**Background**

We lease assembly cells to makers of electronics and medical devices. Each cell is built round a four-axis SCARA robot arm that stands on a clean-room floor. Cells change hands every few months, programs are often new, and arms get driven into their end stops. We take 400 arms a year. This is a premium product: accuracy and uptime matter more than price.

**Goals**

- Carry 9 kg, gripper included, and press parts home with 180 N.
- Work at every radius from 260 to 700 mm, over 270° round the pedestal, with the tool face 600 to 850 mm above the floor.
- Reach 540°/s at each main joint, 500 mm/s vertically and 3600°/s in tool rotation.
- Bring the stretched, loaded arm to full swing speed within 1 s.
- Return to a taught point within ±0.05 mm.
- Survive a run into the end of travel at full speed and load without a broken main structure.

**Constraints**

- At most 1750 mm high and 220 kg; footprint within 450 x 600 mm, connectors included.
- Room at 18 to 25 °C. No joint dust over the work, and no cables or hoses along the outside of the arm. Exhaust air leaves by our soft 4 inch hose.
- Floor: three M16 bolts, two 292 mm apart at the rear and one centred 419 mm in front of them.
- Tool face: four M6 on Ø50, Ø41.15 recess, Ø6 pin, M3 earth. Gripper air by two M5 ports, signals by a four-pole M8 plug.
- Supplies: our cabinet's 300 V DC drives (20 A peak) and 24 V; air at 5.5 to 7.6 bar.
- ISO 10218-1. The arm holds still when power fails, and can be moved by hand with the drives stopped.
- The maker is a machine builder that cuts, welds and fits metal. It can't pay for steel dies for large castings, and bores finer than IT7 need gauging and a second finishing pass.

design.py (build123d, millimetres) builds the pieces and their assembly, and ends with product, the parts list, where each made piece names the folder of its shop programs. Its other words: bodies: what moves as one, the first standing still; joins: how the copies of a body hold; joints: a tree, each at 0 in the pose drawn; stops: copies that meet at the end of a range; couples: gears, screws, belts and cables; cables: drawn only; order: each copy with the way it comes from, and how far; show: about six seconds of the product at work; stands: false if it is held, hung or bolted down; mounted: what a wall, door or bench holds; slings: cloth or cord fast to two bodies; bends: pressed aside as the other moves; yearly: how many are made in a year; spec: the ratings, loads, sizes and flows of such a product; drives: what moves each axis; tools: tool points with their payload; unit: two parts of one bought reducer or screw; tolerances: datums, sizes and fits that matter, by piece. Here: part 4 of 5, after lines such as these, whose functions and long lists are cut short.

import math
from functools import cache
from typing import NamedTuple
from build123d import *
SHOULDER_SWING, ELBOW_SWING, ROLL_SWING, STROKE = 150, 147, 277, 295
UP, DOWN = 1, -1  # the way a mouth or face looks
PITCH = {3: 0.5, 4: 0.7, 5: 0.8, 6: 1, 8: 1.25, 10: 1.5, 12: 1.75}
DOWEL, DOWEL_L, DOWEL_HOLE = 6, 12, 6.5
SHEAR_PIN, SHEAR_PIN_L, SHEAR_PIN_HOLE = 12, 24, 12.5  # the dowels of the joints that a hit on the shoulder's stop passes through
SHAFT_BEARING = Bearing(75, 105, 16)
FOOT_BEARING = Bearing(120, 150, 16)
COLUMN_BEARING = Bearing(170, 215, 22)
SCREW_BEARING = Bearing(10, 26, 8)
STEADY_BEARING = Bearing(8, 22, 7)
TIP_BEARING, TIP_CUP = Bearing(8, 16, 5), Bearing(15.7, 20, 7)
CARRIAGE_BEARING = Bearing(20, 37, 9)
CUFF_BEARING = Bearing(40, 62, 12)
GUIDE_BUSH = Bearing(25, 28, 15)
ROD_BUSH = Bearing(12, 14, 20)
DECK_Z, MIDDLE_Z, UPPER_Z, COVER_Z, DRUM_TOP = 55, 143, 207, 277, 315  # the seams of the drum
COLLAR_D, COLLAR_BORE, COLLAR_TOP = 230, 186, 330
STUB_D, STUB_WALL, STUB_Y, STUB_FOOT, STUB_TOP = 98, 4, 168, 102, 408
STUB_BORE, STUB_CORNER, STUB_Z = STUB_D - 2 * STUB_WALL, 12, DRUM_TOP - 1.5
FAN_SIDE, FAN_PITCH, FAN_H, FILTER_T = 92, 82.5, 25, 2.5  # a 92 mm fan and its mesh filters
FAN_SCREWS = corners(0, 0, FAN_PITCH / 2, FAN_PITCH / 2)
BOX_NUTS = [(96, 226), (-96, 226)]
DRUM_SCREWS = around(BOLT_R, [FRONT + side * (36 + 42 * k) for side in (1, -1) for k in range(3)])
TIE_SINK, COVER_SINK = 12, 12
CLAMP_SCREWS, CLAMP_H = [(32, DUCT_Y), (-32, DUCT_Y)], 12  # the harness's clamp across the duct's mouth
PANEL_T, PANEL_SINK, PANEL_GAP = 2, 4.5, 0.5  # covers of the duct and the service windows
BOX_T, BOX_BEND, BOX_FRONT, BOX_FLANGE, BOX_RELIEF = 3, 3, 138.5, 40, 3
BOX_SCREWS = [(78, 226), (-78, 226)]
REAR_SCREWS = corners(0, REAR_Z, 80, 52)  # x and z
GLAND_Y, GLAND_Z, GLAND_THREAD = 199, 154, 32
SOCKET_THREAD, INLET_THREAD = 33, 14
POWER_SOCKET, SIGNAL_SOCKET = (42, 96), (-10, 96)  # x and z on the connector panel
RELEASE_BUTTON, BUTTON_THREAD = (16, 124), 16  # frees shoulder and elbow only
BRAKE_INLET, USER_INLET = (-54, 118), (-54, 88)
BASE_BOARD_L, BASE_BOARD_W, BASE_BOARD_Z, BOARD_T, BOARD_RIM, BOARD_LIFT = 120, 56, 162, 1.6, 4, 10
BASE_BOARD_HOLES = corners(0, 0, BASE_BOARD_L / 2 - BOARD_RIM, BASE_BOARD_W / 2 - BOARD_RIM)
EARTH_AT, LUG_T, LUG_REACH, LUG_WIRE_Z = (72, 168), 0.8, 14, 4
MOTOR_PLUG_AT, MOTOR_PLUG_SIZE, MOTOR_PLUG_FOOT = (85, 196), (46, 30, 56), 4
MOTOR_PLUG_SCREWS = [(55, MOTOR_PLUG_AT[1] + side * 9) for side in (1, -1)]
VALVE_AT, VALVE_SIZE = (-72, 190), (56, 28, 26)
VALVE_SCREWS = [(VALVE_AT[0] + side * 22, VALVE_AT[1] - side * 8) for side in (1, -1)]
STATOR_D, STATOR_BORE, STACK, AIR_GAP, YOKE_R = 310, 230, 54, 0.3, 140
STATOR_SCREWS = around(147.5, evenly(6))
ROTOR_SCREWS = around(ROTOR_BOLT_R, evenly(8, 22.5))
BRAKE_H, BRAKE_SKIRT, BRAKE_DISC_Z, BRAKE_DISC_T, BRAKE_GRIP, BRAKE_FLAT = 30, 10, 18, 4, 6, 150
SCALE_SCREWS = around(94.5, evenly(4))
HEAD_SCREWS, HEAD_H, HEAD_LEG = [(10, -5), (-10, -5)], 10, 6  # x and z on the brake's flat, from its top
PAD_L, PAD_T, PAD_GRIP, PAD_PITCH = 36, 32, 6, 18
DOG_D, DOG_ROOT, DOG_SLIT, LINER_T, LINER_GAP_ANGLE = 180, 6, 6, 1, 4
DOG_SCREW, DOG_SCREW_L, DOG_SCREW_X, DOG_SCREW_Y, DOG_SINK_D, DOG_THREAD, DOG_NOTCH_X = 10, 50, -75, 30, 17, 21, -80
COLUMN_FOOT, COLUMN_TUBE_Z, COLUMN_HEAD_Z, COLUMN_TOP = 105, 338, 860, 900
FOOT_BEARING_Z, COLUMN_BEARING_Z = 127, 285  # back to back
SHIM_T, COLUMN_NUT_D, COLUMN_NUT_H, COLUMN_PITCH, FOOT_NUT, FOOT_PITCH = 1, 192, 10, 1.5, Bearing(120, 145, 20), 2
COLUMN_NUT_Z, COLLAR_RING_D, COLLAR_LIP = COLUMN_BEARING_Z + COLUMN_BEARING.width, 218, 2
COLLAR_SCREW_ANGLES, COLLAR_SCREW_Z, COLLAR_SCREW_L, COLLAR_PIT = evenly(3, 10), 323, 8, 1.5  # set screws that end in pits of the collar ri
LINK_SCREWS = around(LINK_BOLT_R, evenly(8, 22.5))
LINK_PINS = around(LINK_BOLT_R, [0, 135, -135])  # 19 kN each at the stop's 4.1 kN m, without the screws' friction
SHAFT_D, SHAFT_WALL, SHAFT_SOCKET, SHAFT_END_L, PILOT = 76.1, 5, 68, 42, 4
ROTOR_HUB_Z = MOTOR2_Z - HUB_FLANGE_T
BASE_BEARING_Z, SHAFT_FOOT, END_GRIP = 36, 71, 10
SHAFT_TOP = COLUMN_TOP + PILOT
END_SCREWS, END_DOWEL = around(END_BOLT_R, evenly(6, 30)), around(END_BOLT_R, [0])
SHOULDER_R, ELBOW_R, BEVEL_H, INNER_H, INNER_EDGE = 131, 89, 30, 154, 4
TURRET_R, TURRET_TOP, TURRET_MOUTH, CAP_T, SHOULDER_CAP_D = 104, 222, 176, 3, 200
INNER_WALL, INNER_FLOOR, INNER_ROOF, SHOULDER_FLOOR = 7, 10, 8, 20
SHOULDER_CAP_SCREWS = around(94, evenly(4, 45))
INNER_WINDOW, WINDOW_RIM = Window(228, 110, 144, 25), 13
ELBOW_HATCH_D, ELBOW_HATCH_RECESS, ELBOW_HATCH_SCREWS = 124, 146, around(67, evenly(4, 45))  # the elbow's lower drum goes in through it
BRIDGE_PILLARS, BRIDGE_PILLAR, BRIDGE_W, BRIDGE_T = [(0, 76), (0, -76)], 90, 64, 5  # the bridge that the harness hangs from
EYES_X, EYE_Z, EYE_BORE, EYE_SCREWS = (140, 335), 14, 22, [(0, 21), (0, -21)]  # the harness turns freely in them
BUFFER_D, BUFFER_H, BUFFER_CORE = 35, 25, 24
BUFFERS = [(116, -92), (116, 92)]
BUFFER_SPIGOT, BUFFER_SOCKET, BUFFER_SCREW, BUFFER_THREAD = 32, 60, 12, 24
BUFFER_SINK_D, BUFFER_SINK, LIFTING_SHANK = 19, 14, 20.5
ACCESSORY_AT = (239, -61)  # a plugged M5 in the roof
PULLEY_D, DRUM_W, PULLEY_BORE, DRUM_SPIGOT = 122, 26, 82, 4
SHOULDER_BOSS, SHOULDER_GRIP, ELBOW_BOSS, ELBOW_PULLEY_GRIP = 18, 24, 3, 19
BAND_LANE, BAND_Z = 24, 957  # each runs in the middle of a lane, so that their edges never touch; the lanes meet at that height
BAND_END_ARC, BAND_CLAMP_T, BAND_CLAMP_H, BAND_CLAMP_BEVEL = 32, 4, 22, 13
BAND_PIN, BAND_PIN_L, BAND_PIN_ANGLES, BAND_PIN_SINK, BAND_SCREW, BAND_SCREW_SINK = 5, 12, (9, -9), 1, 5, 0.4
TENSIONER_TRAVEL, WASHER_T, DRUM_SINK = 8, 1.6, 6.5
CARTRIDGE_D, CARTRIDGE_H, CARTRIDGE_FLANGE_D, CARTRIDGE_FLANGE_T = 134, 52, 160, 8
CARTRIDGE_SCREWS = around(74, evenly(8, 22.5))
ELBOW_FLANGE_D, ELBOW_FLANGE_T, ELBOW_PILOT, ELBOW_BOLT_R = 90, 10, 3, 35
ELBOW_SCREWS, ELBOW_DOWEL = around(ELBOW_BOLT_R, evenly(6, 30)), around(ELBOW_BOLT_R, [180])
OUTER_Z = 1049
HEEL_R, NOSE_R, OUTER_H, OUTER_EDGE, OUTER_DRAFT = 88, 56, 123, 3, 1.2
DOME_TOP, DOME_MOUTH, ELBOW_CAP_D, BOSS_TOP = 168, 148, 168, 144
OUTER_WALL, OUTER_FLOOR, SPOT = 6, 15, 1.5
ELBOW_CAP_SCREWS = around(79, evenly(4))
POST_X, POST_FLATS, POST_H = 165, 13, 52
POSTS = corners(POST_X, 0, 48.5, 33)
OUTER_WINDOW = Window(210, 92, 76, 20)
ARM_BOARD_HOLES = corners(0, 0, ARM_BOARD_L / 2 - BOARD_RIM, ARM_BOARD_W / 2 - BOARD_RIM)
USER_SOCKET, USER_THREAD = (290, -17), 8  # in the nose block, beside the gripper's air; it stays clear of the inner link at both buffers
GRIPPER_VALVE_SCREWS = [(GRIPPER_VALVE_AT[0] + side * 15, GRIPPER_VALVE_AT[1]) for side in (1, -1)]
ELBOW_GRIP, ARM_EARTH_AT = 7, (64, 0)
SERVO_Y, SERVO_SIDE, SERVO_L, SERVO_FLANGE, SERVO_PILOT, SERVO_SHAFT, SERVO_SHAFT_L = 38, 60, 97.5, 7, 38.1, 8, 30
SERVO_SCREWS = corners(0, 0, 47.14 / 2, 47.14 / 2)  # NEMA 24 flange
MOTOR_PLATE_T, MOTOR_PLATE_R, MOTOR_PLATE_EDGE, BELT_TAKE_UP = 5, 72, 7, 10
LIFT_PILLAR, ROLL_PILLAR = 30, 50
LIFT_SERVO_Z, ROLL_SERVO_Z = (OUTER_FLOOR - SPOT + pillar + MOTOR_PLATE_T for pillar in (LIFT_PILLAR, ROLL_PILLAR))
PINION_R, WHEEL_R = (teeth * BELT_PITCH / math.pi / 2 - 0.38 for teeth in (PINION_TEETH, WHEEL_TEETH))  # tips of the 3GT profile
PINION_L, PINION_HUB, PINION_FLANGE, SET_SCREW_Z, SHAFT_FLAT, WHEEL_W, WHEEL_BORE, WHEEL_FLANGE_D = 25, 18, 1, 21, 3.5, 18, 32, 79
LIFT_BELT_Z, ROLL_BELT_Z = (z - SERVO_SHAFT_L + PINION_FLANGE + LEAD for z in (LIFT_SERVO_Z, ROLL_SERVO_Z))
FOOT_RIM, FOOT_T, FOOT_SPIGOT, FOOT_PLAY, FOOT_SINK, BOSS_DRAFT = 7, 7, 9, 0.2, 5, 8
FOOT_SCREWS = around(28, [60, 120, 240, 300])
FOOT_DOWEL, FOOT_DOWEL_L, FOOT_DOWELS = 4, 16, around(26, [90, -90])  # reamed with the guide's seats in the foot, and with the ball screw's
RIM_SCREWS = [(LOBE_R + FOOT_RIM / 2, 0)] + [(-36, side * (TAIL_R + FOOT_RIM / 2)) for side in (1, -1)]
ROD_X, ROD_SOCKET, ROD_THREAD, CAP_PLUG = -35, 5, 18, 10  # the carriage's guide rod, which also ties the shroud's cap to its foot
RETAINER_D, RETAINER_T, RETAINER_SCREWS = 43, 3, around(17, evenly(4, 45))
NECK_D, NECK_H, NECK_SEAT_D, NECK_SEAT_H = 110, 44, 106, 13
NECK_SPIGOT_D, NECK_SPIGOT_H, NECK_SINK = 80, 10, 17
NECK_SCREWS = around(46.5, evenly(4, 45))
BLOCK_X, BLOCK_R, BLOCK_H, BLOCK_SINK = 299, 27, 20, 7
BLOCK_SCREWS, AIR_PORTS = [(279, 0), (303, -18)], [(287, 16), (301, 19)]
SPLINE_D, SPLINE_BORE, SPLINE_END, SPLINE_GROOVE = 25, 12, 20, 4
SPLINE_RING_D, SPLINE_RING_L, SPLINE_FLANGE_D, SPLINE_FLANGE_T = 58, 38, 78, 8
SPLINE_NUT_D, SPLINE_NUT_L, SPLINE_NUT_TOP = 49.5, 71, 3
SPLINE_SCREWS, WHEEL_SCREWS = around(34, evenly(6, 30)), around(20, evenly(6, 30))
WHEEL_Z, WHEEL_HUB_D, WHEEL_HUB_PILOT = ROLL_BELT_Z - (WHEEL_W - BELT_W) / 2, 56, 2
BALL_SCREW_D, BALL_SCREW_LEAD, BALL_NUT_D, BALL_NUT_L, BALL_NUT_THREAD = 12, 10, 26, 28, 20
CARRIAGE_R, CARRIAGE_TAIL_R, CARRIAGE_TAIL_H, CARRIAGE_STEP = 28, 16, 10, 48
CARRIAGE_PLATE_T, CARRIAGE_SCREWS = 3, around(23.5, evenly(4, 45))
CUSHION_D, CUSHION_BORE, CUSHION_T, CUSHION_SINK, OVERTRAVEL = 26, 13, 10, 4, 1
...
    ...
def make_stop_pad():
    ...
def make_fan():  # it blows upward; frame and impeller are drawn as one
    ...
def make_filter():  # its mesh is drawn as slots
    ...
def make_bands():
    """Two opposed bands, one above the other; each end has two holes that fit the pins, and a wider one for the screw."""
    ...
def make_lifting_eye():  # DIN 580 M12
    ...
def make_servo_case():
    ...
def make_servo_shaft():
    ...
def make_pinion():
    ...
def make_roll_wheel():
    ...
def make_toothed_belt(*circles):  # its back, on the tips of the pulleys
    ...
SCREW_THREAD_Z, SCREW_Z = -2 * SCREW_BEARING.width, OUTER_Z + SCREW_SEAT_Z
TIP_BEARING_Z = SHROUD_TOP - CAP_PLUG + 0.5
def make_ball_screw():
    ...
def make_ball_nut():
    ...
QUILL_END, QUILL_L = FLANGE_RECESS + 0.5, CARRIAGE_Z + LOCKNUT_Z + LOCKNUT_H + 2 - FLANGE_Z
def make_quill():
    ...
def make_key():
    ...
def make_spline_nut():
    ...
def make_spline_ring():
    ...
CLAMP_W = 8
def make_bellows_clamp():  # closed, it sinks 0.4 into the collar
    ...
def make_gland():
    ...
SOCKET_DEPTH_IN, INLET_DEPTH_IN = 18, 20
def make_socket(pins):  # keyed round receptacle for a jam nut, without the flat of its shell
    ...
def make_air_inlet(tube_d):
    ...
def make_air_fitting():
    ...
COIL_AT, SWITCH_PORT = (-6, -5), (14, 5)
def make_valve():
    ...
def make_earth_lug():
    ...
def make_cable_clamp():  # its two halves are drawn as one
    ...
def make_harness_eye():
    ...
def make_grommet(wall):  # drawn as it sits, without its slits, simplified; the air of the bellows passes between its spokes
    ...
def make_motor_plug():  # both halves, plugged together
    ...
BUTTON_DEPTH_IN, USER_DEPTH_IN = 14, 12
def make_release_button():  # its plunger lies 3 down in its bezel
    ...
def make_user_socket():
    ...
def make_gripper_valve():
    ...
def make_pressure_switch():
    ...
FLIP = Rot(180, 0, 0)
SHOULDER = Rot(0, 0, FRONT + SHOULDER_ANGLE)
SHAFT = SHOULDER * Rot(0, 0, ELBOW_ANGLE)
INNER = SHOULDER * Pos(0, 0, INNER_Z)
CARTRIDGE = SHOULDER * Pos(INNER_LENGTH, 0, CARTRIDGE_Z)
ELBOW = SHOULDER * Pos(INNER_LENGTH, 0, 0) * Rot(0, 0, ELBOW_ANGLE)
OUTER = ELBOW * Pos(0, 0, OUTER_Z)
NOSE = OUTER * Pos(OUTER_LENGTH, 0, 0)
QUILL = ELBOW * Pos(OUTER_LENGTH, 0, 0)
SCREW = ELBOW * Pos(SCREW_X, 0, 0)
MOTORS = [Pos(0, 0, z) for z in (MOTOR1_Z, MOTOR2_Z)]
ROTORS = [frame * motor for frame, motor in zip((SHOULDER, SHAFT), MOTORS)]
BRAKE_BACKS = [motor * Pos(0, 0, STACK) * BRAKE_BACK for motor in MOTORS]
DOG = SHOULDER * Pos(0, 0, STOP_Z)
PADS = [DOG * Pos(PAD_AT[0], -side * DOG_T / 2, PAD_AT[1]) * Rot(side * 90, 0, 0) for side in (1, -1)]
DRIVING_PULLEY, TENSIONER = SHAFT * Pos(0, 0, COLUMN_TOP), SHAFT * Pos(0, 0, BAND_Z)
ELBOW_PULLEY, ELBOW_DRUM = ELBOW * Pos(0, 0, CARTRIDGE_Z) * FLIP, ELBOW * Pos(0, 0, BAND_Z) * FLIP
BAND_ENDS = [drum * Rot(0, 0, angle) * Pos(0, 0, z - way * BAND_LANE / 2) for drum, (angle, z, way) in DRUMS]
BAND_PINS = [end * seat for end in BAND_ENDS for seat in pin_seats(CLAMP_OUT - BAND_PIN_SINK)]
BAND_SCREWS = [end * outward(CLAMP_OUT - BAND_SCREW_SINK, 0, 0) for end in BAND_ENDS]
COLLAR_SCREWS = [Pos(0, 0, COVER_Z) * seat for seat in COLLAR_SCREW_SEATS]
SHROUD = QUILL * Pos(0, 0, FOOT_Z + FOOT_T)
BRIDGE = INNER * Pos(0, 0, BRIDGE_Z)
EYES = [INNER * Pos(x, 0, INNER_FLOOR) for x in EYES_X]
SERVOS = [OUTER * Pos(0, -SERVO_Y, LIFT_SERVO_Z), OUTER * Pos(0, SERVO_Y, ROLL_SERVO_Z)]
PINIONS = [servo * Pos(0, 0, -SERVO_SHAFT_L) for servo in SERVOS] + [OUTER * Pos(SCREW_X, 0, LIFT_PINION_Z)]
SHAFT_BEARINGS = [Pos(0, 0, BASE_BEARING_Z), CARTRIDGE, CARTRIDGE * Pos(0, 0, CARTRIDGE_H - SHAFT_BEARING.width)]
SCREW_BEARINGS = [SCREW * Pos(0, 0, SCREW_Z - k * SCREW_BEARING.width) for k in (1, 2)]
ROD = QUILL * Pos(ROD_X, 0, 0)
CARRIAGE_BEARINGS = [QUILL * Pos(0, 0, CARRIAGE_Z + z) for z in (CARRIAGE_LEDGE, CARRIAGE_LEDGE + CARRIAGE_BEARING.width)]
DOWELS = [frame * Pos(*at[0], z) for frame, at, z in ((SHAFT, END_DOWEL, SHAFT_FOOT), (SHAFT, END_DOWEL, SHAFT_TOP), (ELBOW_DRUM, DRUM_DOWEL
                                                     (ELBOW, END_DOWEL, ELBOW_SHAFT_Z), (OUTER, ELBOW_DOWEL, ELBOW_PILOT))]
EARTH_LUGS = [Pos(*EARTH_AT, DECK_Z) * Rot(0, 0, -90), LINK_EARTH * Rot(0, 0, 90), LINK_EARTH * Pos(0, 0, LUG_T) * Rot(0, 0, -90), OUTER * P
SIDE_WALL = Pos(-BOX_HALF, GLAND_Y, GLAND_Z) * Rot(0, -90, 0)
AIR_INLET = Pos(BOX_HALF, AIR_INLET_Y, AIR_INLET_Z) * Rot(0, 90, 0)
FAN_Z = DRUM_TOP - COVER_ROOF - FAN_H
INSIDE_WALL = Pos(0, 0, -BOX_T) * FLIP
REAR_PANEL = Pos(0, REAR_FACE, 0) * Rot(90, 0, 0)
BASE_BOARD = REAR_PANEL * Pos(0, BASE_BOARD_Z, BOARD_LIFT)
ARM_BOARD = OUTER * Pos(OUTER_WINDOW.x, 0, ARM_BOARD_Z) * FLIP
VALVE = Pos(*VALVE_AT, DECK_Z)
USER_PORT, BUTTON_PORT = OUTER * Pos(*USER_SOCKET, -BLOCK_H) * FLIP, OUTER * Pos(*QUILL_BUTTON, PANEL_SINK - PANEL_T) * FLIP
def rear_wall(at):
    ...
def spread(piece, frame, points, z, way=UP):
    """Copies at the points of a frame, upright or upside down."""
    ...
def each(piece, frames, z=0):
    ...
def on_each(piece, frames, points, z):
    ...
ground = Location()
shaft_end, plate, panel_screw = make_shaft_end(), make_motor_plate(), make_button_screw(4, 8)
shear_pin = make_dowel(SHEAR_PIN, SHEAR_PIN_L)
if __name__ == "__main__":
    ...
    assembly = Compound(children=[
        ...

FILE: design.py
        *spread(make_cap_screw(6, 110), ground, DRUM_SCREWS + BOX_NUTS, DRUM_TOP - COVER_SINK),  # Cover screw
        Pos(0, STUB_Y, STUB_Z) * make_vacuum_stub(),  # Vacuum stub-1
        Pos(0, STUB_Y, STUB_Z - FILTER_T) * make_filter(),  # Stub filter-1
        Pos(0, STUB_Y, FAN_Z) * make_fan(),  # Fan-1
        *spread(make_cap_screw(4, 45), Pos(0, STUB_Y, 0), FAN_SCREWS, FAN_Z, DOWN),  # Stub screw
        Pos(0, 0, UPPER_Z) * make_air_baffle(),  # Air baffle-1
        # the connection box
        Pos(0, 0, DECK_Z) * make_connection_box(),  # Connection box-1
        *spread(make_cap_screw(6, 16), ground, BOX_SCREWS, DECK_Z + BOX_T),  # Box screw
        *spread(make_clinch_nut(6), ground, BOX_NUTS, UPPER_Z - BOX_T, DOWN),  # Clinch nut
        *spread(make_clinch_nut(4), REAR_PANEL, REAR_SCREWS, 2 * BOX_T),  # Rear nut
        REAR_PANEL * make_connector_panel(),  # Connector panel-1
        *spread(panel_screw, REAR_PANEL, REAR_SCREWS, 0, DOWN),  # Rear screw
        AIR_INLET * make_filter(),  # Inlet filter-1
        *spread(make_clinch_nut(4), AIR_INLET, FAN_SCREWS, -BOX_T, DOWN),  # Filter nut
        *spread(panel_screw, AIR_INLET, FAN_SCREWS, FILTER_T),  # Filter screw
        SIDE_WALL * make_gland(),  # Gland-1
        SIDE_WALL * INSIDE_WALL * make_jam_nut(GLAND_THREAD, 41, 6),  # Gland nut-1
        rear_wall(POWER_SOCKET) * make_socket(19),  # Power socket-1
        rear_wall(SIGNAL_SOCKET) * make_socket(30),  # Signal socket-1
        *each(make_jam_nut(SOCKET_THREAD, 41, 5), [rear_wall(at) * INSIDE_WALL for at in (POWER_SOCKET, SIGNAL_SOCKET)]),  # Socket nut
        rear_wall(BRAKE_INLET) * make_air_inlet(6),  # Brake inlet-1
        rear_wall(USER_INLET) * make_air_inlet(4),  # Tool air inlet-1
        *each(make_jam_nut(INLET_THREAD, 17, 4), [rear_wall(at) * INSIDE_WALL for at in (BRAKE_INLET, USER_INLET)]),  # Inlet nut
        *each(make_release_button(), [rear_wall(RELEASE_BUTTON), BUTTON_PORT]),  # Release button
        *each(make_jam_nut(BUTTON_THREAD, 19, 3), [rear_wall(RELEASE_BUTTON) * INSIDE_WALL, BUTTON_PORT * Pos(0, 0, -PANEL_T) * FLIP]),  # Button nut
        *spread(make_standoff(), BASE_BOARD, BASE_BOARD_HOLES, -BOARD_LIFT),  # Standoff
        BASE_BOARD * make_base_board(),  # Base board-1
        *spread(make_cap_screw(3, 8), BASE_BOARD, BASE_BOARD_HOLES, BOARD_T),  # Board screw
        VALVE * make_valve(),  # Brake valve-1
        *spread(make_cap_screw(4, 35), ground, VALVE_SCREWS, DECK_Z + VALVE_SIZE[2]),  # Valve screw
        VALVE * Pos(*SWITCH_PORT, VALVE_SIZE[2]) * make_pressure_switch(),  # Pressure switch-1
        *each(make_earth_lug(), EARTH_LUGS),  # Earth lug
        *each(make_cap_screw(5, 10), EARTH_LUGS[:1] + EARTH_LUGS[2:], LUG_T),  # Earth screw
        Pos(0, 0, DECK_Z) * make_motor_plug(),  # Motor plug-1
        *spread(make_cap_screw(4, 12), ground, MOTOR_PLUG_SCREWS, DECK_Z + MOTOR_PLUG_FOOT),  # Plug screw
        Pos(0, 0, DECK_Z) * make_cable_clamp(),  # Cable clamp-1
        *spread(make_cap_screw(4, 20), ground, CLAMP_SCREWS, DECK_Z + CLAMP_H),  # Clamp screw
        # motor, brake and encoder of axis 1, then of axis 2
        *each(make_stator(), MOTORS),  # Stator
        *each(make_rotor(), ROTORS),  # Rotor
        *each(make_brake_body(), MOTORS, STACK),  # Brake body
        *each(make_brake_disc(), ROTORS, STACK),  # Brake disc
        *on_each(make_cap_screw(6, 100), MOTORS, STATOR_SCREWS, STACK + BRAKE_H),  # Stator screw
        *on_each(make_cap_screw(6, 70), ROTORS, ROTOR_SCREWS, STACK + BRAKE_GRIP),  # Rotor screw
        *each(make_encoder_scale(), ROTORS, STACK + BRAKE_H),  # Encoder scale
        *on_each(make_cap_screw(3, 12), ROTORS, SCALE_SCREWS, STACK + BRAKE_H + SCALE_GRIP),  # Scale screw
        *each(make_encoder_head(), MOTORS, STACK),  # Encoder head
        *on_each(make_cap_screw(3, 12), BRAKE_BACKS, HEAD_SCREWS, HEAD_LEG),  # Head screw
        # column and inner shaft
        SHOULDER * Pos(0, 0, COLUMN_FOOT) * make_column_hub(),  # Column hub-1
        Pos(0, 0, COLUMN_TUBE_Z) * make_column_tube(),  # Column tube-1
        SHOULDER * Pos(0, 0, COLUMN_HEAD_Z) * make_column_head(),  # Column head-1
        DOG * make_stop_dog(),  # Stop dog-1
        DOG * Pos(0, 0, DOG_RELIEF) * Rot(0, 0, 180 + LINER_GAP_ANGLE / 2) * make_dog_liner(),  # Dog liner-1
        DOG * DOG_SIDE * Pos(*DOG_SCREW_AT, DOG_SCREW_Y) * make_cap_screw(DOG_SCREW, DOG_SCREW_L),  # Dog screw-1
        *spread(shear_pin, DOG, DOG_PINS, DOG_H - SHEAR_PIN_L / 2),  # Dog pin
        *each(make_stop_pad(), PADS),  # Shoulder stop
        *on_each(make_cap_screw(5, 14), PADS, PAD_SCREWS, PAD_GRIP),  # Stop screw
        Pos(0, 0, FOOT_BEARING_Z) * make_inner_ring(FOOT_BEARING),  # Foot bearing inner-1
        Pos(0, 0, FOOT_BEARING_Z) * make_outer_ring(FOOT_BEARING),  # Foot bearing outer-1
        Pos(0, 0, FOOT_BEARING_Z) * FLIP * make_locknut(*FOOT_NUT),  # Foot locknut-1
        Pos(0, 0, COLUMN_BEARING_Z) * make_inner_ring(COLUMN_BEARING),  # Column bearing inner-1
        Pos(0, 0, COLUMN_BEARING_Z) * make_outer_ring(COLUMN_BEARING),  # Column bearing outer-1
        Pos(0, 0, COLUMN_BEARING_Z - SHIM_T) * make_preload_shim(),  # Preload shim-1
        Pos(0, 0, COLUMN_NUT_Z) * make_column_nut(),  # Column nut-1
        Pos(0, 0, COLLAR_TOP - COLLAR_RING_H) * make_collar_ring(),  # Collar ring-1
        *each(make_set_screw(4, COLLAR_SCREW_L), COLLAR_SCREWS),  # Collar screw
        Pos(0, 0, COLLAR_TOP - COLLAR_RING_H + SEAL_Z) * make_column_seal(),  # Column seal-1
        SHAFT * Pos(0, 0, ROTOR_HUB_Z) * make_rotor_hub(),  # Rotor hub-1
        *spread(make_cap_screw(6, 20), SHAFT, END_SCREWS, SHAFT_FOOT - END_GRIP, DOWN),  # Hub screw
        *each(shaft_end, [SHAFT * Pos(0, 0, SHAFT_FOOT), SHAFT * Pos(0, 0, SHAFT_TOP) * FLIP]),  # Shaft end
        Pos(0, 0, SHAFT_FOOT + SHAFT_END_L) * make_shaft_tube(),  # Shaft tube-1
        *each(make_inner_ring(SHAFT_BEARING), SHAFT_BEARINGS),  # Shaft bearing inner
        *each(make_outer_ring(SHAFT_BEARING), SHAFT_BEARINGS),  # Shaft bearing outer
        Pos(0, 0, COLUMN_TOP - SHAFT_BEARING.width) * make_inner_ring(SHAFT_BEARING),  # Head bearing inner-1
        Pos(0, 0, COLUMN_TOP - SHAFT_BEARING.width) * make_outer_ring(SHAFT_BEARING),  # Head bearing outer-1
        SHOULDER * Pos(0, 0, COLUMN_TOP) * make_wave_spring(),  # Wave spring-1
        *each(make_dowel(DOWEL, DOWEL_L), DOWELS, -DOWEL_L / 2),  # Dowel
        *spread(shear_pin, SHOULDER, LINK_PINS, COLUMN_TOP - SHEAR_PIN_L / 2),  # Shear pin
        # inner link and elbow
        INNER * make_inner_link(),  # Inner link-1
        *spread(make_cap_screw(8, 20), SHOULDER, LINK_SCREWS, COLUMN_TOP + LINK_GRIP),  # Link screw
        INNER * Pos(0, 0, TURRET_TOP - CAP_T) * make_shoulder_cap(),  # Shoulder cap-1
        *spread(make_sunk_screw(3, 10), INNER, SHOULDER_CAP_SCREWS, TURRET_TOP),  # Cap screw
        INNER * Pos(INNER_WINDOW.x, 0, PANEL_SINK - PANEL_T) * make_inner_link_cover(),  # Inner link cover-1
        *spread(panel_screw, INNER, window_screws(INNER_WINDOW), PANEL_SINK - PANEL_T, DOWN),  # Panel screw
        INNER * Pos(*ELBOW_AT, PANEL_SINK - PANEL_T) * make_elbow_hatch(),  # Elbow hatch-1
        *spread(panel_screw, INNER * Pos(*ELBOW_AT), ELBOW_HATCH_SCREWS, PANEL_SINK - PANEL_T, DOWN),  # Hatch screw
        INNER * Pos(*ACCESSORY_AT, INNER_H) * make_set_screw(5, 6),  # Roof plug-1
        *spread(make_buffer_core(), INNER, BUFFERS, INNER_H),  # Buffer core
        *spread(make_cap_screw(BUFFER_SCREW, 45), INNER, BUFFERS, BUFFER_SINK, DOWN),  # Core screw
        *spread(make_buffer_pad(), INNER, BUFFERS, INNER_H - SPOT),  # Buffer pad
        INNER * Pos(*BUFFERS[0], INNER_H + BUFFER_H) * Rot(0, 0, -ELBOW_SWING) * make_lifting_eye(),  # Lifting eye-1
        INNER * Pos(*BUFFERS[1], INNER_H + BUFFER_H) * make_cap_screw(BUFFER_SCREW, 20),  # Buffer screw-1
        DRIVING_PULLEY * make_shoulder_pulley(),  # Shoulder pulley-1
        ELBOW_PULLEY * make_band_pulley(),  # Band pulley-1
        ELBOW_DRUM * make_elbow_drum(),  # Elbow drum-1
        *spread(make_cap_screw(6, 35), SHAFT, END_SCREWS, SHAFT_TOP + SHOULDER_GRIP),  # Pulley screw
        *spread(make_cap_screw(6, 30), ELBOW, END_SCREWS, ELBOW_SHAFT_Z - ELBOW_PULLEY_GRIP, DOWN),  # Drum screw
        *spread(make_cap_screw(6, 30), ELBOW_DRUM, DRUM_BOLTS, DRUM_W - DRUM_SINK),  # Drum screw
        SHOULDER * Pos(0, 0, BAND_Z) * make_bands(),  # Steel band-1
        *each(make_band_anchor(), BAND_ENDS, -ANCHOR_H / 2),  # Band anchor
        *each(make_dowel(BAND_PIN, BAND_PIN_L), BAND_PINS, -BAND_PIN_L),  # Band pin
        *each(make_band_clamp(), BAND_ENDS, -BAND_CLAMP_H / 2),  # Band clamp
        *each(make_sunk_screw(BAND_SCREW, 12), BAND_SCREWS),  # Band screw
        TENSIONER * make_band_tensioner(),  # Band tensioner-1
        *spread(make_washer(), TENSIONER, DRUM_BOLTS, DRUM_W),  # Tensioner washer
        *spread(make_cap_screw(8, 45), TENSIONER, DRUM_BOLTS, DRUM_W + WASHER_T),  # Tensioner screw
        *spread(make_pillar(6, 10, BRIDGE_PILLAR, 8), INNER, BRIDGE_PILLARS, SPOT_Z),  # Bridge pillar
        BRIDGE * make_harness_bridge(),  # Harness bridge-1
        *spread(make_cap_screw(6, 16), BRIDGE, BRIDGE_PILLARS, BRIDGE_T),  # Bridge screw
        BRIDGE * make_grommet(BRIDGE_T),  # Bridge grommet-1
        *each(make_harness_eye(), EYES),  # Harness eye
        *on_each(make_button_screw(4, 12), [eye * FLIP for eye in EYES], EYE_SCREWS, INNER_FLOOR - PANEL_SINK),  # Eye screw
        CARTRIDGE * make_elbow_cartridge(),  # Elbow cartridge-1
        *spread(make_cap_screw(6, 20), CARTRIDGE, CARTRIDGE_SCREWS, CARTRIDGE_H),  # Cartridge screw
        CARTRIDGE * Pos(0, 0, SHAFT_BEARING.width) * make_elbow_spacer(),  # Elbow spacer-1
        ELBOW * Pos(0, 0, ELBOW_SHAFT_Z) * make_elbow_shaft(),  # Elbow shaft-1
        # outer link
        OUTER * make_outer_link(),  # Outer link-1
        *spread(make_cap_screw(6, 16), OUTER, ELBOW_SCREWS, ELBOW_PILOT + ELBOW_GRIP),  # Elbow screw
        OUTER * Pos(0, 0, ELBOW_PILOT) * make_grommet(OUTER_FLOOR - ELBOW_PILOT),  # Harness grommet-1
        OUTER * Pos(0, 0, DOME_TOP) * make_elbow_cap(),  # Elbow cap-1
        *spread(make_sunk_screw(3, 10), OUTER, ELBOW_CAP_SCREWS, DOME_TOP + CAP_T),  # Cap screw
        OUTER * Pos(OUTER_WINDOW.x, 0, PANEL_SINK - PANEL_T) * make_outer_link_cover(),  # Outer link cover-1
        *spread(panel_screw, OUTER, window_screws(OUTER_WINDOW), PANEL_SINK - PANEL_T, DOWN),  # Panel screw
        *spread(make_pillar(8, POST_FLATS, POST_H, 14), OUTER, POSTS, OUTER_H - SPOT),  # Post
        ARM_BOARD * make_arm_board(),  # Arm board-1
        *spread(make_cap_screw(3, 8), ARM_BOARD, ARM_BOARD_HOLES, BOARD_T),  # Board screw
        OUTER * Pos(0, 0, OUTER_FLOOR) * make_gripper_valve(),  # Gripper valve-1
        *spread(make_button_screw(4, 16), OUTER, GRIPPER_VALVE_SCREWS, PANEL_SINK, DOWN),  # Gripper valve screw
        USER_PORT * make_user_socket(),  # User socket-1
        # servos: the lift's, then the roll's
        *spread(make_pillar(5, 8, LIFT_PILLAR, 10), OUTER, PILLAR_HOLES[3:], OUTER_FLOOR - SPOT),  # Short pillar
        *spread(make_pillar(5, 8, ROLL_PILLAR, 10), OUTER, PILLAR_HOLES[:3], OUTER_FLOOR - SPOT),  # Long pillar
        *each(plate, [OUTER * Pos(0, 0, LIFT_SERVO_Z) * FLIP, OUTER * Pos(0, 0, ROLL_SERVO_Z - MOTOR_PLATE_T)]),  # Motor plate

        *spread(make_cap_screw(5, 12), OUTER, PILLAR_HOLES[3:], LIFT_SERVO_Z),  # Plate screw
        *spread(make_cap_screw(5, 12), OUTER, PILLAR_HOLES[:3], ROLL_SERVO_Z),  # Plate screw
        *each(make_servo_case(), SERVOS),  # Servo case
        *each(make_servo_shaft(), SERVOS),  # Servo shaft
        *on_each(make_cap_screw(5, 12), SERVOS, SERVO_SCREWS, SERVO_FLANGE),  # Servo screw
        *each(make_pinion(), PINIONS),  # Pinion
        *each(make_set_screw(4, 5), [pinion * Pos(SHAFT_FLAT + 5, 0, SET_SCREW_Z) * Rot(0, 90, 0) for pinion in PINIONS]),  # Set screw
        OUTER * Pos(0, 0, LIFT_BELT_Z) * make_toothed_belt((0, -SERVO_Y, PINION_R), (*SCREW_AT, PINION_R)),  # Lift belt-1
        OUTER * Pos(0, 0, ROLL_BELT_Z) * make_toothed_belt((0, SERVO_Y, PINION_R), (*NOSE_AT, WHEEL_R)),  # Roll belt-1
        # roll
        NOSE * Pos(0, 0, -NECK_H) * make_neck(),  # Neck-1
        *spread(make_cap_screw(5, 35), NOSE, NECK_SCREWS, NECK_SINK - NECK_H, DOWN),  # Neck screw
        NOSE * Pos(0, 0, -NECK_H) * make_spline_ring(),  # Spline ring-1
        *spread(make_cap_screw(4, 16), NOSE, SPLINE_SCREWS, -NECK_H - SPLINE_FLANGE_T, DOWN),  # Spline screw
        NOSE * Pos(0, 0, SPLINE_NUT_TOP - SPLINE_NUT_L) * make_spline_nut(),  # Spline nut-1
        NOSE * Pos(0, 0, WHEEL_HUB_Z) * make_wheel_hub(),  # Wheel hub-1
        NOSE * Pos(0, 0, WHEEL_Z) * make_roll_wheel(),  # Roll wheel-1
        *spread(make_cap_screw(4, 60), NOSE, WHEEL_SCREWS, WHEEL_Z + WHEEL_W),  # Wheel screw
        # lift
        SCREW * Pos(0, 0, SCREW_Z) * make_ball_screw(),  # Ball screw-1
        *each(make_inner_ring(SCREW_BEARING), SCREW_BEARINGS),  # Screw bearing inner
        *each(make_outer_ring(SCREW_BEARING), SCREW_BEARINGS),  # Screw bearing outer
        SCREW * Pos(0, 0, SCREW_Z + SCREW_THREAD_Z) * FLIP * make_locknut(SCREW_BEARING.bore, 17, 8),  # Screw locknut-1
        SCREW * Pos(0, 0, SCREW_Z) * make_bearing_retainer(),  # Bearing retainer-1
        *spread(make_sunk_screw(3, 10), SCREW, RETAINER_SCREWS, SCREW_Z + RETAINER_T),  # Retainer screw
        SCREW * Pos(0, 0, TIP_BEARING_Z) * make_inner_ring(TIP_BEARING),  # Tip bearing inner-1
        SCREW * Pos(0, 0, TIP_BEARING_Z) * make_outer_ring(TIP_BEARING),  # Tip bearing outer-1
        SCREW * Pos(0, 0, SHROUD_TOP - CAP_PLUG) * make_tip_cup(),  # Tip cup-1
        SCREW * Pos(0, 0, OUTER_Z) * make_inner_ring(STEADY_BEARING),  # Steady bearing inner-1
        SCREW * Pos(0, 0, OUTER_Z) * make_outer_ring(STEADY_BEARING),  # Steady bearing outer-1
        OUTER * Pos(BLOCK_X, 0, -BLOCK_H) * make_nose_block(),  # Nose block-1
        *spread(make_cap_screw(4, 25), OUTER, BLOCK_SCREWS, BLOCK_SINK - BLOCK_H, DOWN),  # Block screw
        *spread(make_air_fitting(), OUTER, AIR_PORTS, 0),  # Air fitting
        *spread(make_air_fitting(), OUTER, AIR_PORTS, -BLOCK_H, DOWN),  # Air fitting
        QUILL * Pos(0, 0, FOOT_Z) * make_shroud_foot(),  # Shroud foot-1
        *spread(make_dowel(FOOT_DOWEL, FOOT_DOWEL_L), QUILL, FOOT_DOWELS, FOOT_Z - FOOT_DOWEL_L / 2),  # Foot dowel
        *spread(make_cap_screw(4, 20), QUILL, FOOT_SCREWS, FOOT_Z + FOOT_H - FOOT_SINK),  # Foot screw
        *spread(make_cap_screw(3, 12), QUILL, RIM_SCREWS, FOOT_Z + FOOT_T),  # Rim screw
        QUILL * Pos(0, 0, FOOT_Z + FOOT_H - GUIDE_BUSH.width) * make_bush(GUIDE_BUSH),  # Guide bush-1
        ROD * Pos(0, 0, FOOT_Z + ROD_Z) * make_guide_rod(),  # Guide rod-1
        *each(make_sunk_screw(6, 20), [ROD * Pos(0, 0, FOOT_Z) * FLIP, ROD * Pos(0, 0, SHROUD_TOP + CAP_T)]),  # Rod screw
        *each(make_cushion(), [ROD * Pos(0, 0, z) for z in (FOOT_Z + FOOT_H - CUSHION_SINK, SHROUD_TOP - CAP_PLUG - CUSHION_T)]),  # Cushion
        SHROUD * make_quill_shroud(),  # Quill shroud-1
        *each(make_button_screw(3, 4), [SHROUD * seat for seat in SHROUD_SCREW_SEATS]),  # Shroud screw
        QUILL * Pos(0, 0, SHROUD_TOP) * make_shroud_cap(),  # Shroud cap-1
        QUILL * Pos(0, 0, CARRIAGE_Z) * make_carriage(),  # Carriage-1
        ROD * Pos(0, 0, CARRIAGE_Z + (CARRIAGE_H - ROD_BUSH.width) / 2) * make_bush(ROD_BUSH),  # Rod bush-1
        SCREW * Pos(0, 0, CARRIAGE_Z + CARRIAGE_H - CARRIAGE_TAIL_H) * FLIP * make_ball_nut(),  # Ball nut-1
        *each(make_inner_ring(CARRIAGE_BEARING), CARRIAGE_BEARINGS),  # Carriage bearing inner
        *each(make_outer_ring(CARRIAGE_BEARING), CARRIAGE_BEARINGS),  # Carriage bearing outer
        QUILL * Pos(0, 0, CARRIAGE_Z + CARRIAGE_PLATE_Z) * make_carriage_plate(),  # Carriage plate-1
        *spread(make_button_screw(4, 12), QUILL, CARRIAGE_SCREWS, CARRIAGE_Z + CARRIAGE_PLATE_Z + CARRIAGE_PLATE_T),  # Carriage screw
        QUILL * Pos(0, 0, CARRIAGE_Z + CARRIAGE_PLATE_Z) * make_carriage_spacer(),  # Carriage spacer-1
        # quill, flange and bellows
        QUILL * Pos(0, 0, FLANGE_Z) * make_quill(),  # Quill-1
        *each(make_locknut(SPLINE_END, LOCKNUT_D, LOCKNUT_H), [QUILL * Pos(0, 0, CARRIAGE_Z + LOCKNUT_Z), QUILL * Pos(0, 0, FLANGE_Z + NUT_ROOM_Z) * FLIP]),  # Quill locknut
        QUILL * Pos(KEY_R, 0, FLANGE_Z + KEY_Z) * make_key(),  # Key-1
        QUILL * Pos(0, 0, FLANGE_Z) * make_tool_flange(),  # Tool flange-1
        QUILL * Pos(0, 0, FLANGE_Z + CUFF_BEARING_Z) * make_inner_ring(CUFF_BEARING),  # Cuff bearing inner-1
        QUILL * Pos(0, 0, FLANGE_Z + CUFF_BEARING_Z) * make_outer_ring(CUFF_BEARING),  # Cuff bearing outer-1
        QUILL * Pos(0, 0, FLANGE_Z + CUFF_BEARING_Z) * make_cuff_ring(),  # Cuff ring-1
        QUILL * Pos(0, 0, CUFF_Z) * make_bellows(),  # Bellows-1
        NOSE * Pos(0, 0, NECK_SEAT_H - NECK_H - CLAMP_W - 1) * make_bellows_clamp(),  # Bellows clamp-1
    ])


# ================================================================ the product
CREAM, DARK, GREY = "#c6c0a0 paint", "#3c3f47 paint", "#8b8c92 paint"
CAST, PLATE, BAR, WELDABLE = "aluminium A356", "aluminium 5052-H32", "aluminium 6061-T6", "structural steel S355"


def copies(name, *numbers):
    """Copies 1 to n, or first to last."""
    first, last = (1, *numbers)[-2:]
    return [f"{name}-{k}" for k in range(first, last + 1)]


def made(name, material, finish, **more):
    return {name: {"folder": name.lower().replace(" ", "_"), "material": material, "finish": finish, **more}}


def bought(name, what, grams, finish="steel", material="steel", **more):
    return {name: {"bought": what, "grams": grams, "finish": finish, "material": material, **more}}


def bearing(name, what, size, grams):
    what = f"{what} {size.bore} x {size.outside} x {size.width}"
    return bought(f"{name} inner", what, round(0.35 * grams)) | bought(f"{name} outer", what, round(0.65 * grams))


def rings(name, k=1):
    return [f"{name} inner-{k}", f"{name} outer-{k}"]


def threads(male, d, z0, z1, at=((0, 0),), pitch=None):
    return [{"male": male, "d": d, "pitch": pitch or PITCH[d], "from": [x, y, z0], "to": [x, y, z1]} for x, y in at]


def pillar_threads(d, length, stud):
    return threads(True, d, 0, -stud) + threads(False, d, length, length - 2.5 * d)


def point(frame, x=0, y=0, z=0):
    return [round(v, 3) for v in (frame * Pos(x, y, z)).position]


def heading(frame, x, y, z=0):
    return [round(v, 4) for v in (frame * Pos(x, y, z)).position - frame.position]


def hinge(name, on, moves, frame, z, **more):
    return {"name": name, "type": "hinge", "on": on, "moves": moves, "at": point(frame, z=z), "axis": [0, 0, 1], **more}


def put(names, way=(0, 0, 1), travel=200):
    return {"put": [names] if isinstance(names, str) else names, "from": list(way), "travel": travel}


def over(names):
    """Lowered over a long shaft."""
    return put(names, travel=COLUMN_TOP)


def group(name, *steps):
    return {"group": name, "steps": list(steps)}


def threaded(name):
    return {"put": [name], "in_place": "threaded"}


BELOW, BEHIND, BEFORE, LEFT, RIGHT = (0, 0, -1), (0, 1, 0), (0, -1, 0), (-1, 0, 0), (1, 0, 0)
MOTOR = "frameless three-phase variable-reluctance ring motor 310 x 54, 90 N m rated, 200 N m peak, with a 130 C thermostat in its winding"
BRAKE = "enclosed ring brake 250 N m, spring-applied, fully released by air from 4 bar"
SERVO = "AC servo motor, NEMA 24, 200 V 200 W, 3000 rpm, 0.64 N m rated, 2.2 N m peak, with battery-less multi-turn absolute encoder and 24 V holding brake of 1.3 N m"
SPLINE = "rotary ball spline 25, hollow, with support bearing, ends machined"
BALL_SCREW = "ball screw 12 x 10, ends machined"
SCREWS = {  # screws, locknuts and the ball nut's nose are all set with medium threadlocker
    "Panel screw": "ISO7380 M4x8", "Tie screw": "ISO4762 M8x160", "Cover screw": "ISO4762 M6x110", "Box screw": "ISO4762 M6x16",
    "Clinch nut": "CLINCH M6", "Rear nut": "CLINCH M4", "Rear screw": "ISO7380 M4x8", "Plug screw": "ISO4762 M4x12", "Clamp screw": "ISO4762 M4x20",
    "Standoff": "STANDOFF M3x10", "Board screw": "ISO4762 M3x8", "Valve screw": "ISO4762 M4x35", "Stator screw": "ISO4762 M6x100",
    "Rotor screw": "ISO4762 M6x70", "Scale screw": "ISO4762 M3x12", "Head screw": "ISO4762 M3x12", "Stop screw": "ISO4762 M5x14", "Hub screw": "ISO4762 M6x20",
    "Dowel": "ISO2338 6x12", "Link screw": "ISO4762 M8x20", "Cap screw": "ISO10642 M3x10", "Buffer screw": "ISO4762 M12x20", "Pulley screw": "ISO4762 M6x35",
    "Band screw": "ISO10642 M5x12", "Cartridge screw": "ISO4762 M6x20", "Elbow screw": "ISO4762 M6x16", "Plate screw": "ISO4762 M5x12", "Servo screw": "ISO4762 M5x12",
    "Set screw": "ISO4026 M4x5", "Neck screw": "ISO4762 M5x35", "Spline screw": "ISO4762 M4x16", "Wheel screw": "ISO4762 M4x60", "Retainer screw": "ISO10642 M3x10",
    "Block screw": "ISO4762 M4x25", "Foot screw": "ISO4762 M4x20", "Rim screw": "ISO4762 M3x12", "Earth screw": "ISO4762 M5x10",
    "Stub screw": "ISO4762 M4x45", "Eye screw": "ISO7380 M4x12", "Tensioner screw": "ISO4762 M8x45", "Bridge screw": "ISO4762 M6x16", "Gripper valve screw": "ISO7380 M4x16",
    "Rod screw": "ISO10642 M6x20", "Carriage screw": "ISO7380 M4x12", "Tensioner washer": "ISO7089 M8", "Drum screw": "ISO4762 M6x30", "Hatch screw": "ISO7380 M4x8",
    "Shear pin": "ISO2338 12x24", "Band pin": "ISO2338 5x12", "Foot dowel": "ISO2338 4x16", "Collar screw": "ISO4026 M4x8", "Roof plug": "ISO4026 M5x6",
    "Filter nut": "CLINCH M4", "Filter screw": "ISO7380 M4x8", "Shroud screw": "ISO7380 M3x4", "Core screw": "ISO4762 M12x45", "Dog pin": "ISO2338 12x24",
    "Dog screw": "ISO4762 M10x50",  # class 12.9
}

PIECES = {
    **made("Base", CAST, CREAM), **made("Duct cover", PLATE, "aluminium"), **made("Lower housing", CAST, DARK), **made("Upper housing", CAST, DARK),
    **made("Brake housing", CAST, CREAM), **made("Top cover", CAST, CREAM), **made("Vacuum stub", CAST, CREAM), **made("Connection box", PLATE, CREAM),
    **made("Connector panel", PLATE, "aluminium"), **made("Preload shim", "mild steel S235", "steel"), **made("Base board", "FR4", "green"), **made("Arm board", "FR4", "green"),
    **made("Column hub", WELDABLE, CREAM, threads=threads(True, FOOT_THREAD[0], *FOOT_THREAD[2:], pitch=FOOT_PITCH) + threads(True, COLUMN_THREAD[0], *COLUMN_THREAD[2:], pitch=COLUMN_PITCH)),
    **made("Column tube", WELDABLE, CREAM), **made("Column head", WELDABLE, CREAM),
    **made("Rotor hub", "steel C45", "blackened steel"), **made("Shaft end", WELDABLE, "blackened steel"), **made("Shaft tube", WELDABLE, "blackened steel"),
    **made("Inner link", CAST, CREAM), **made("Inner link cover", PLATE, CREAM), **made("Shoulder cap", PLATE, GREY),
    **made("Band pulley", BAR, "dark grey anodised aluminium"), **made("Elbow cartridge", "steel C45", "blackened steel"), **made("Elbow spacer", "steel C45", "steel"),
    **made("Elbow shaft", "steel C45", "blackened steel"), **made("Buffer core", WELDABLE, "blackened steel"), **made("Buffer pad", "TPU", "#6e4a16 plastic"),
    **made("Outer link", CAST, CREAM), **made("Outer link cover", PLATE, CREAM), **made("Elbow cap", PLATE, GREY), **made("Motor plate", "mild steel S235", "zinc steel"),
    **made("Neck", BAR, CREAM), **made("Wheel hub", BAR, "aluminium"), **made("Nose block", BAR, "black anodised aluminium"), **made("Shroud foot", BAR, CREAM),
    **made("Quill shroud", "aluminium 6063-T6", CREAM), **made("Shroud cap", BAR, CREAM), **made("Carriage", BAR, "aluminium"), **made("Carriage spacer", "steel C45", "steel"),
    **made("Tool flange", "steel C45", "blackened steel"), **made("Cuff ring", BAR, "aluminium"),
    **made("Bellows", "rubber", "#b8a75c rubber"), **made("Stop dog", WELDABLE, "blackened steel"), **made("Collar ring", BAR, CREAM),
    **made("Column nut", "steel C45", "blackened steel", threads=threads(False, COLUMN_BEARING.bore, 0, COLUMN_NUT_H, pitch=COLUMN_PITCH)),
    **made("Shoulder pulley", BAR, "dark grey anodised aluminium"), **made("Band tensioner", BAR, "dark grey anodised aluminium"), **made("Band clamp", "steel C45", "blackened steel"),
    **made("Harness bridge", PLATE, "aluminium"), **made("Bearing retainer", "mild steel S235", "zinc steel"), **made("Carriage plate", "mild steel S235", "zinc steel"),
    **made("Band anchor", "steel C45", "blackened steel"), **made("Elbow drum", BAR, "dark grey anodised aluminium"), **made("Elbow hatch", PLATE, CREAM),
    **made("Air baffle", "foam", "black foam"), **made("Dog liner", "phosphor bronze", "bronze"),
    **{name: {"bought": size} for name, size in SCREWS.items()},
    **bought("Stator", MOTOR, 14000, "copper"), **bought("Rotor", MOTOR, 5600),
    **bought("Brake body", BRAKE, 4200, "#55585e paint",
             threads=[{"male": False, "d": 3, "pitch": PITCH[3], "from": point(BRAKE_BACK, *at), "to": point(BRAKE_BACK, *at, -8)} for at in HEAD_SCREWS]),
    **bought("Brake disc", BRAKE, 3000, threads=threads(False, 3, BRAKE_H, BRAKE_H - 8, SCALE_SCREWS)),
    **bought("Encoder scale", "optical encoder ring 200, 31488 lines, with distance-coded reference marks", 450, "stainless steel", "stainless steel"),
    **bought("Encoder head", "optical encoder read head 5 V, RS-422", 30, "black plastic", "aluminium"),
    **bearing("Foot bearing", "angular contact ball bearing 71824, 30 degrees, sealed,", FOOT_BEARING, 540),
    **bearing("Column bearing", "angular contact ball bearing 71834, 30 degrees, sealed,", COLUMN_BEARING, 1650),
    **bought("Foot locknut", "bearing locknut KML24, M120 x 2", 780, threads=threads(False, FOOT_NUT.bore, 0, FOOT_NUT.width, pitch=FOOT_PITCH)),
    **bearing("Head bearing", "deep groove ball bearing 61915-2RS,", SHAFT_BEARING, 370), **bearing("Tip bearing", "ball bearing 688-2Z,", TIP_BEARING, 4),
    **bearing("Shaft bearing", "angular contact ball bearing 71915, sealed,", SHAFT_BEARING, 360), **bearing("Screw bearing", "angular contact ball bearing 7000,", SCREW_BEARING, 20),
    **bearing("Steady bearing", "ball bearing 608-2Z,", STEADY_BEARING, 12), **bearing("Carriage bearing", "angular contact ball bearing 71904,", CARRIAGE_BEARING, 36),
    **bearing("Cuff bearing", "ball bearing 61908-2RS,", CUFF_BEARING, 112),
    **bought("Column seal", "shaft seal 168 x 190 x 8, NBR", 60, "black rubber", "rubber NBR"),
    **bought("Shoulder stop", "polyurethane bumper block 36 x 18 x 32, 60 Shore D, for two M5 screws", 21, "#6e4a16 plastic", "TPU"),
    **bought("Steel band", "pair of drive bands, four plies of 22 x 0.15, high-yield 1800 MPa, ends punched", 175, "stainless steel", "stainless spring steel 301",
             flexible=True),
    **bought("Tip cup", "rubber cup 20 x 7 for a bearing of 16, NBR, 50 Shore A", 1, "black rubber", "rubber NBR"),
    **bought("Bridge pillar", "hexagon spacer M6 x 90, 10 across", 58, "zinc steel", threads=pillar_threads(6, BRIDGE_PILLAR, 8)),
    **bought("Wave spring", "bearing preload wave spring for a bore of 105, 9 high when free, 400 N at 5", 8, "steel", "spring steel", flexible=True),
    **bought("Lifting eye", "eye bolt DIN 580 M12, 340 kg", 170, "zinc steel", threads=threads(True, BUFFER_SCREW, 0, -LIFTING_SHANK)),
    **bought("Post", "hexagon spacer M8 x 52, 13 across", 55, "stainless steel", threads=pillar_threads(8, POST_H, 14)),
    **bought("Short pillar", "hexagon spacer M5 x 30, 8 across", 12, "zinc steel", threads=pillar_threads(5, LIFT_PILLAR, 10)),
    **bought("Long pillar", "hexagon spacer M5 x 50, 8 across", 21, "zinc steel", threads=pillar_threads(5, ROLL_PILLAR, 10)),
    **bought("Servo case", SERVO, 1130, "black paint", "aluminium"), **bought("Servo shaft", SERVO, 220),
    **bought("Pinion", "timing pulley 16-3GT-15, bore 8", 9, "aluminium", "aluminium",
             threads=[{"male": False, "d": 4, "pitch": PITCH[4], "from": [PINION_HUB / 2, 0, SET_SCREW_Z], "to": [SERVO_SHAFT / 2, 0, SET_SCREW_Z]}]),
    **bought("Roll wheel", "flanged timing pulley 80-3GT-15, bore 32", 170, "aluminium", "aluminium"),
    **bought("Lift belt", "toothed belt 672-3GT-15", 25, "black rubber", "rubber CR"), **bought("Roll belt", "toothed belt 900-3GT-15", 33, "black rubber", "rubber CR"),
    **bought("Ball screw", BALL_SCREW, 350, threads=threads(True, SCREW_BEARING.bore, SCREW_THREAD_Z, SCREW_THREAD_Z - 10, pitch=FINE_PITCH)),
    **bought("Ball nut", BALL_SCREW, 100, threads=threads(True, BALL_NUT_THREAD, 0, -CARRIAGE_TAIL_H, pitch=FINE_PITCH)),
    **bought("Screw locknut", "bearing locknut M10 x 1", 9, threads=threads(False, SCREW_BEARING.bore, 0, 8, pitch=FINE_PITCH)),
    **bought("Quill", SPLINE, 1790,
             threads=threads(True, SPLINE_END, QUILL_END, NUT_ROOM_Z + 1, pitch=FINE_PITCH) + threads(True, SPLINE_END, QUILL_L, QUILL_L - LOCKNUT_H - 3, pitch=FINE_PITCH)),
    **bought("Spline nut", SPLINE, 620, threads=threads(False, 4, SPLINE_NUT_L, SPLINE_NUT_L - 10, WHEEL_SCREWS)), **bought("Spline ring", SPLINE, 290),
    **bought("Quill locknut", "bearing locknut KM4, M20 x 1", 19, threads=threads(False, SPLINE_END, 0, LOCKNUT_H, pitch=FINE_PITCH)),
    **bought("Guide rod", f"linear shaft 12 h6 x {ROD_L}, hardened and ground, M6 in both ends", 300, "chrome",
             threads=threads(False, 6, 0, ROD_THREAD) + threads(False, 6, ROD_L, ROD_L - ROD_THREAD)),
    **bought("Rod bush", "wrapped plain bush 12 x 14 x 20, bronze with a PTFE lining", 6, "bronze", "bronze"),
    **bought("Cushion", "polyurethane bumper washer 26 x 13 x 10, 90 Shore A", 5, "#6e4a16 plastic", "TPU"),
    **bought("Key", "parallel key DIN 6885-3, 6 x 4 x 22", 5), **bought("Guide bush", "wrapped plain bush 25 x 28 x 15, bronze with a PTFE lining", 13, "bronze", "bronze"),
    **bought("Bellows clamp", "stepless ear clamp 109 x 8", 16, "stainless steel", "stainless steel", flexible=True),
    **bought("Gland", "conduit gland M32 x 1.5 with blanking insert", 30, "white plastic", "PA6", threads=threads(True, GLAND_THREAD, 0, -12, pitch=1.5)),
    **bought("Gland nut", "gland nut M32 x 1.5", 6, "white plastic", "PA6", threads=threads(False, GLAND_THREAD, 0, 6, pitch=1.5)),
    **bought("Power socket", "keyed round receptacle, 19 poles, 500 V 23 A", 90, "#4d5238 paint", "aluminium", threads=threads(True, SOCKET_THREAD, 0, -SOCKET_DEPTH_IN, pitch=1.5)),
    **bought("Signal socket", "keyed round receptacle, 30 poles, 60 V 5 A", 80, "#4d5238 paint", "aluminium", threads=threads(True, SOCKET_THREAD, 0, -SOCKET_DEPTH_IN, pitch=1.5)),
    **bought("Socket nut", "jam nut M33 x 1.5", 9, "aluminium", "aluminium", threads=threads(False, SOCKET_THREAD, 0, 5, pitch=1.5)),
    **bought("Brake inlet", "push-in bulkhead union for 6 mm tube, M14 x 1", 30, "nickel", "brass", threads=threads(True, INLET_THREAD, 0, -INLET_DEPTH_IN, pitch=FINE_PITCH)),
    **bought("Tool air inlet", "push-in bulkhead union for 4 mm tube, M14 x 1", 32, "nickel", "brass", threads=threads(True, INLET_THREAD, 0, -INLET_DEPTH_IN, pitch=FINE_PITCH)),
    **bought("Inlet nut", "jam nut M14 x 1", 3, "nickel", "brass", threads=threads(False, INLET_THREAD, 0, 4, pitch=FINE_PITCH)),
    **bought("Air fitting", "push-in fitting M5 for 4 mm tube", 5, "nickel", "brass", threads=threads(True, 5, 0, -4)),
    **bought("Brake valve", "3/2 solenoid valve 24 V 2 W, vents without power, 8 bar", 130, "aluminium", "aluminium",
             threads=threads(False, 5, VALVE_SIZE[2], VALVE_SIZE[2] - 7, [SWITCH_PORT])),
    **bought("Earth lug", "earth ring terminal M5, 2.5 mm2", 2, "tin", "copper"),
    **bought("Cable clamp", "split cable clamp bar with rubber inserts, five lines", 14, "black plastic", "PA6"),
    **bought("Harness eye", "cable guide eye 22 with M4 inserts", 6, "black plastic", "PA6", threads=threads(False, 4, 0, 10, EYE_SCREWS)),
    **bought("Harness grommet", "split, vented strain-relief grommet for a hole of 46 in a wall of 12, five lines", 19, "black rubber", "TPE"),
    **bought("Bridge grommet", "split, vented strain-relief grommet for a hole of 46 in a wall of 5, five lines", 11, "black rubber", "TPE"),
    **bought("Motor plug", "keyed plug-in terminal block, 18 poles and earth, 500 V 24 A", 110, "green plastic", "PA6"),
    **bought("Release button", "guarded push button M16 x 1, plunger sunk in its bezel, two poles, momentary, 24 V 2 A", 6, "black plastic", "PA6",
             threads=threads(True, BUTTON_THREAD, 0, -8, pitch=FINE_PITCH)),
    **bought("Button nut", "jam nut M16 x 1", 2.8, "nickel", "brass", threads=threads(False, BUTTON_THREAD, 0, 3, pitch=FINE_PITCH)),
    **bought("User socket", "keyed panel socket M8, 4 poles, 30 V 3 A", 8, "nickel", "brass", threads=threads(True, USER_THREAD, 0, -USER_DEPTH_IN, pitch=FINE_PITCH)),
    **bought("Gripper valve", "5/2 solenoid valve 24 V 1 W, push-in ports for 4 mm tube, 8 bar", 42, "aluminium", "aluminium", threads=threads(False, 4, 0, 9, GRIPPER_VALVE_SCREWS)),
    **bought("Stub filter", "stainless mesh filter for a 92 mm fan", 25, "stainless steel", "aluminium"),
    **bought("Inlet filter", "washable filter for a 92 mm fan", 25, "stainless steel", "aluminium"),
    **bought("Fan", "fan 92 x 92 x 25, 24 V 5 W, 35 l/s, 90 Pa, with locked-rotor signal", 100, "black plastic", "PBT-GF30"),
    **bought("Pressure switch", "pressure switch 24 V, set to 5 bar, M5", 22, "brass", "brass", threads=threads(True, 5, 0, -5)),
}


def rotor_parts(k):
    return [f"Rotor-{k}", f"Brake disc-{k}", f"Encoder scale-{k}", *copies("Rotor screw", 8 * k - 7, 8 * k), *copies("Scale screw", 4 * k - 3, 4 * k)]


def pinion_parts(k):
    return [f"Pinion-{k}", f"Set screw-{k}"]


def band_end_parts(k):
    return [f"Band anchor-{k}", *copies("Band pin", 2 * k - 1, 2 * k), f"Band clamp-{k}", f"Band screw-{k}"]


BODIES = {
    "base": ["Base-1"],
    "inner link": [
        *rotor_parts(1), "Column hub-1", "Column tube-1", "Column head-1", "Stop dog-1", "Dog liner-1", "Dog screw-1", *copies("Dog pin", 2), *copies("Shoulder stop", 2),
        *copies("Stop screw", 4), "Foot bearing inner-1", "Foot locknut-1", "Preload shim-1", "Column bearing inner-1", "Column nut-1", "Head bearing outer-1", *copies("Shaft bearing outer", 2, 3),
        *copies("Shear pin", 7, 9), "Inner link-1", *copies("Link screw", 8), "Shoulder cap-1", *copies("Cap screw", 4), "Inner link cover-1", *copies("Panel screw", 7, 12),
        *copies("Buffer core", 2), *copies("Buffer pad", 2), "Lifting eye-1", "Buffer screw-1", "Steel band-1", "Wave spring-1", "Elbow cartridge-1", *copies("Cartridge screw", 8),
        *copies("Bridge pillar", 2), "Harness bridge-1", *copies("Bridge screw", 2), "Bridge grommet-1", *copies("Harness eye", 2), *copies("Eye screw", 4),
        *copies("Earth lug", 2, 3), "Earth screw-2", "Elbow hatch-1", *copies("Hatch screw", 4), "Roof plug-1", *copies("Core screw", 2)],
    "inner shaft": [
        *rotor_parts(2), "Rotor hub-1", *copies("Hub screw", 6), *copies("Shaft end", 2), "Shaft tube-1", "Shaft bearing outer-1", "Head bearing inner-1", *copies("Dowel", 2),
        "Shoulder pulley-1", *copies("Pulley screw", 6), "Band tensioner-1", *copies("Tensioner washer", 6), *copies("Tensioner screw", 6), *band_end_parts(1), *band_end_parts(2)],

    "outer link": [
        "Band pulley-1", "Elbow drum-1", *band_end_parts(3), *band_end_parts(4), *copies("Drum screw", 12), *copies("Shaft bearing inner", 2, 3), "Elbow spacer-1", "Elbow shaft-1",
        *copies("Dowel", 3, 5), "Outer link-1", *copies("Elbow screw", 6), "Elbow cap-1", *copies("Cap screw", 5, 8), "Outer link cover-1", *copies("Panel screw", 13, 18), *copies("Post", 4),
        "Arm board-1", *copies("Board screw", 5, 8), "Gripper valve-1", *copies("Gripper valve screw", 2), "User socket-1", "Release button-2", "Button nut-2",
        *copies("Short pillar", 3), *copies("Long pillar", 3), *copies("Motor plate", 2), *copies("Plate screw", 6), *copies("Servo case", 2),
        *copies("Servo screw", 8), "Lift belt-1", "Roll belt-1", "Neck-1", *copies("Neck screw", 4), "Spline ring-1", *copies("Spline screw", 6),
        *copies("Screw bearing outer", 2), "Bearing retainer-1", *copies("Retainer screw", 4), "Steady bearing outer-1", "Tip bearing outer-1", "Nose block-1", *copies("Block screw", 2),
        *copies("Air fitting", 4), "Shroud foot-1", *copies("Foot screw", 4), *copies("Rim screw", 3), "Guide bush-1", "Guide rod-1", *copies("Rod screw", 2), *copies("Cushion", 2),
        "Quill shroud-1", "Shroud cap-1", "Bellows-1", "Bellows clamp-1", "Earth lug-4", "Earth screw-3", "Harness grommet-1", *copies("Foot dowel", 2), "Tip cup-1", *copies("Shroud screw", 2)],
    "lift motor": ["Servo shaft-1", *pinion_parts(1)],
    "roll motor": ["Servo shaft-2", *pinion_parts(2)],
    "ball screw": ["Ball screw-1", *pinion_parts(3), *copies("Screw bearing inner", 2), "Screw locknut-1", "Steady bearing inner-1", "Tip bearing inner-1"],
    "spline nut": ["Spline nut-1", "Wheel hub-1", "Roll wheel-1", *copies("Wheel screw", 6)],
    "carriage": ["Carriage-1", "Ball nut-1", "Rod bush-1", *copies("Carriage bearing outer", 2), "Carriage plate-1", *copies("Carriage screw", 4)],
    "quill": ["Quill-1", *copies("Quill locknut", 2), *copies("Carriage bearing inner", 2), "Carriage spacer-1", "Key-1", "Tool flange-1", "Cuff bearing inner-1"],
    "cuff": ["Cuff ring-1", "Cuff bearing outer-1"],
}


def motor_steps(k, housing):
    """Rotor, brake and encoder of an axis, dropped over its shaft; the housing's bore centres the brake."""
    return [over(f"Rotor-{k}"), over(housing), over([f"Brake body-{k}", f"Brake disc-{k}"]), put(copies("Stator screw", 6 * k - 5, 6 * k)), put(copies("Rotor screw", 8 * k - 7, 8 * k)),
            over(f"Encoder scale-{k}"), put(copies("Scale screw", 4 * k - 3, 4 * k)), put(f"Encoder head-{k}"), put(copies("Head screw", 2 * k - 1, 2 * k), BEHIND, 15)]


def band_end_steps(k):
    """On the bench: a band's end is screwed between anchor and clamp, and the pins are pressed through all three."""
    anchor, *pins, clamp, screw = band_end_parts(k)
    out = heading(BAND_ENDS[k - 1], 1, 0)
    return [put(anchor, heading(BAND_ENDS[k - 1], -1, 0), 20), put(clamp, out, 20), put(screw, out, 25),
            *[put(pin, heading(seat, 0, 0, 1), 20) for pin, seat in zip(pins, BAND_PINS[2 * k - 2:])]]


def pad_steps(k):
    return [put(names, heading(PADS[k - 1], 0, 0, 1), 60) for names in (f"Shoulder stop-{k}", copies("Stop screw", 2 * k - 1, 2 * k))]
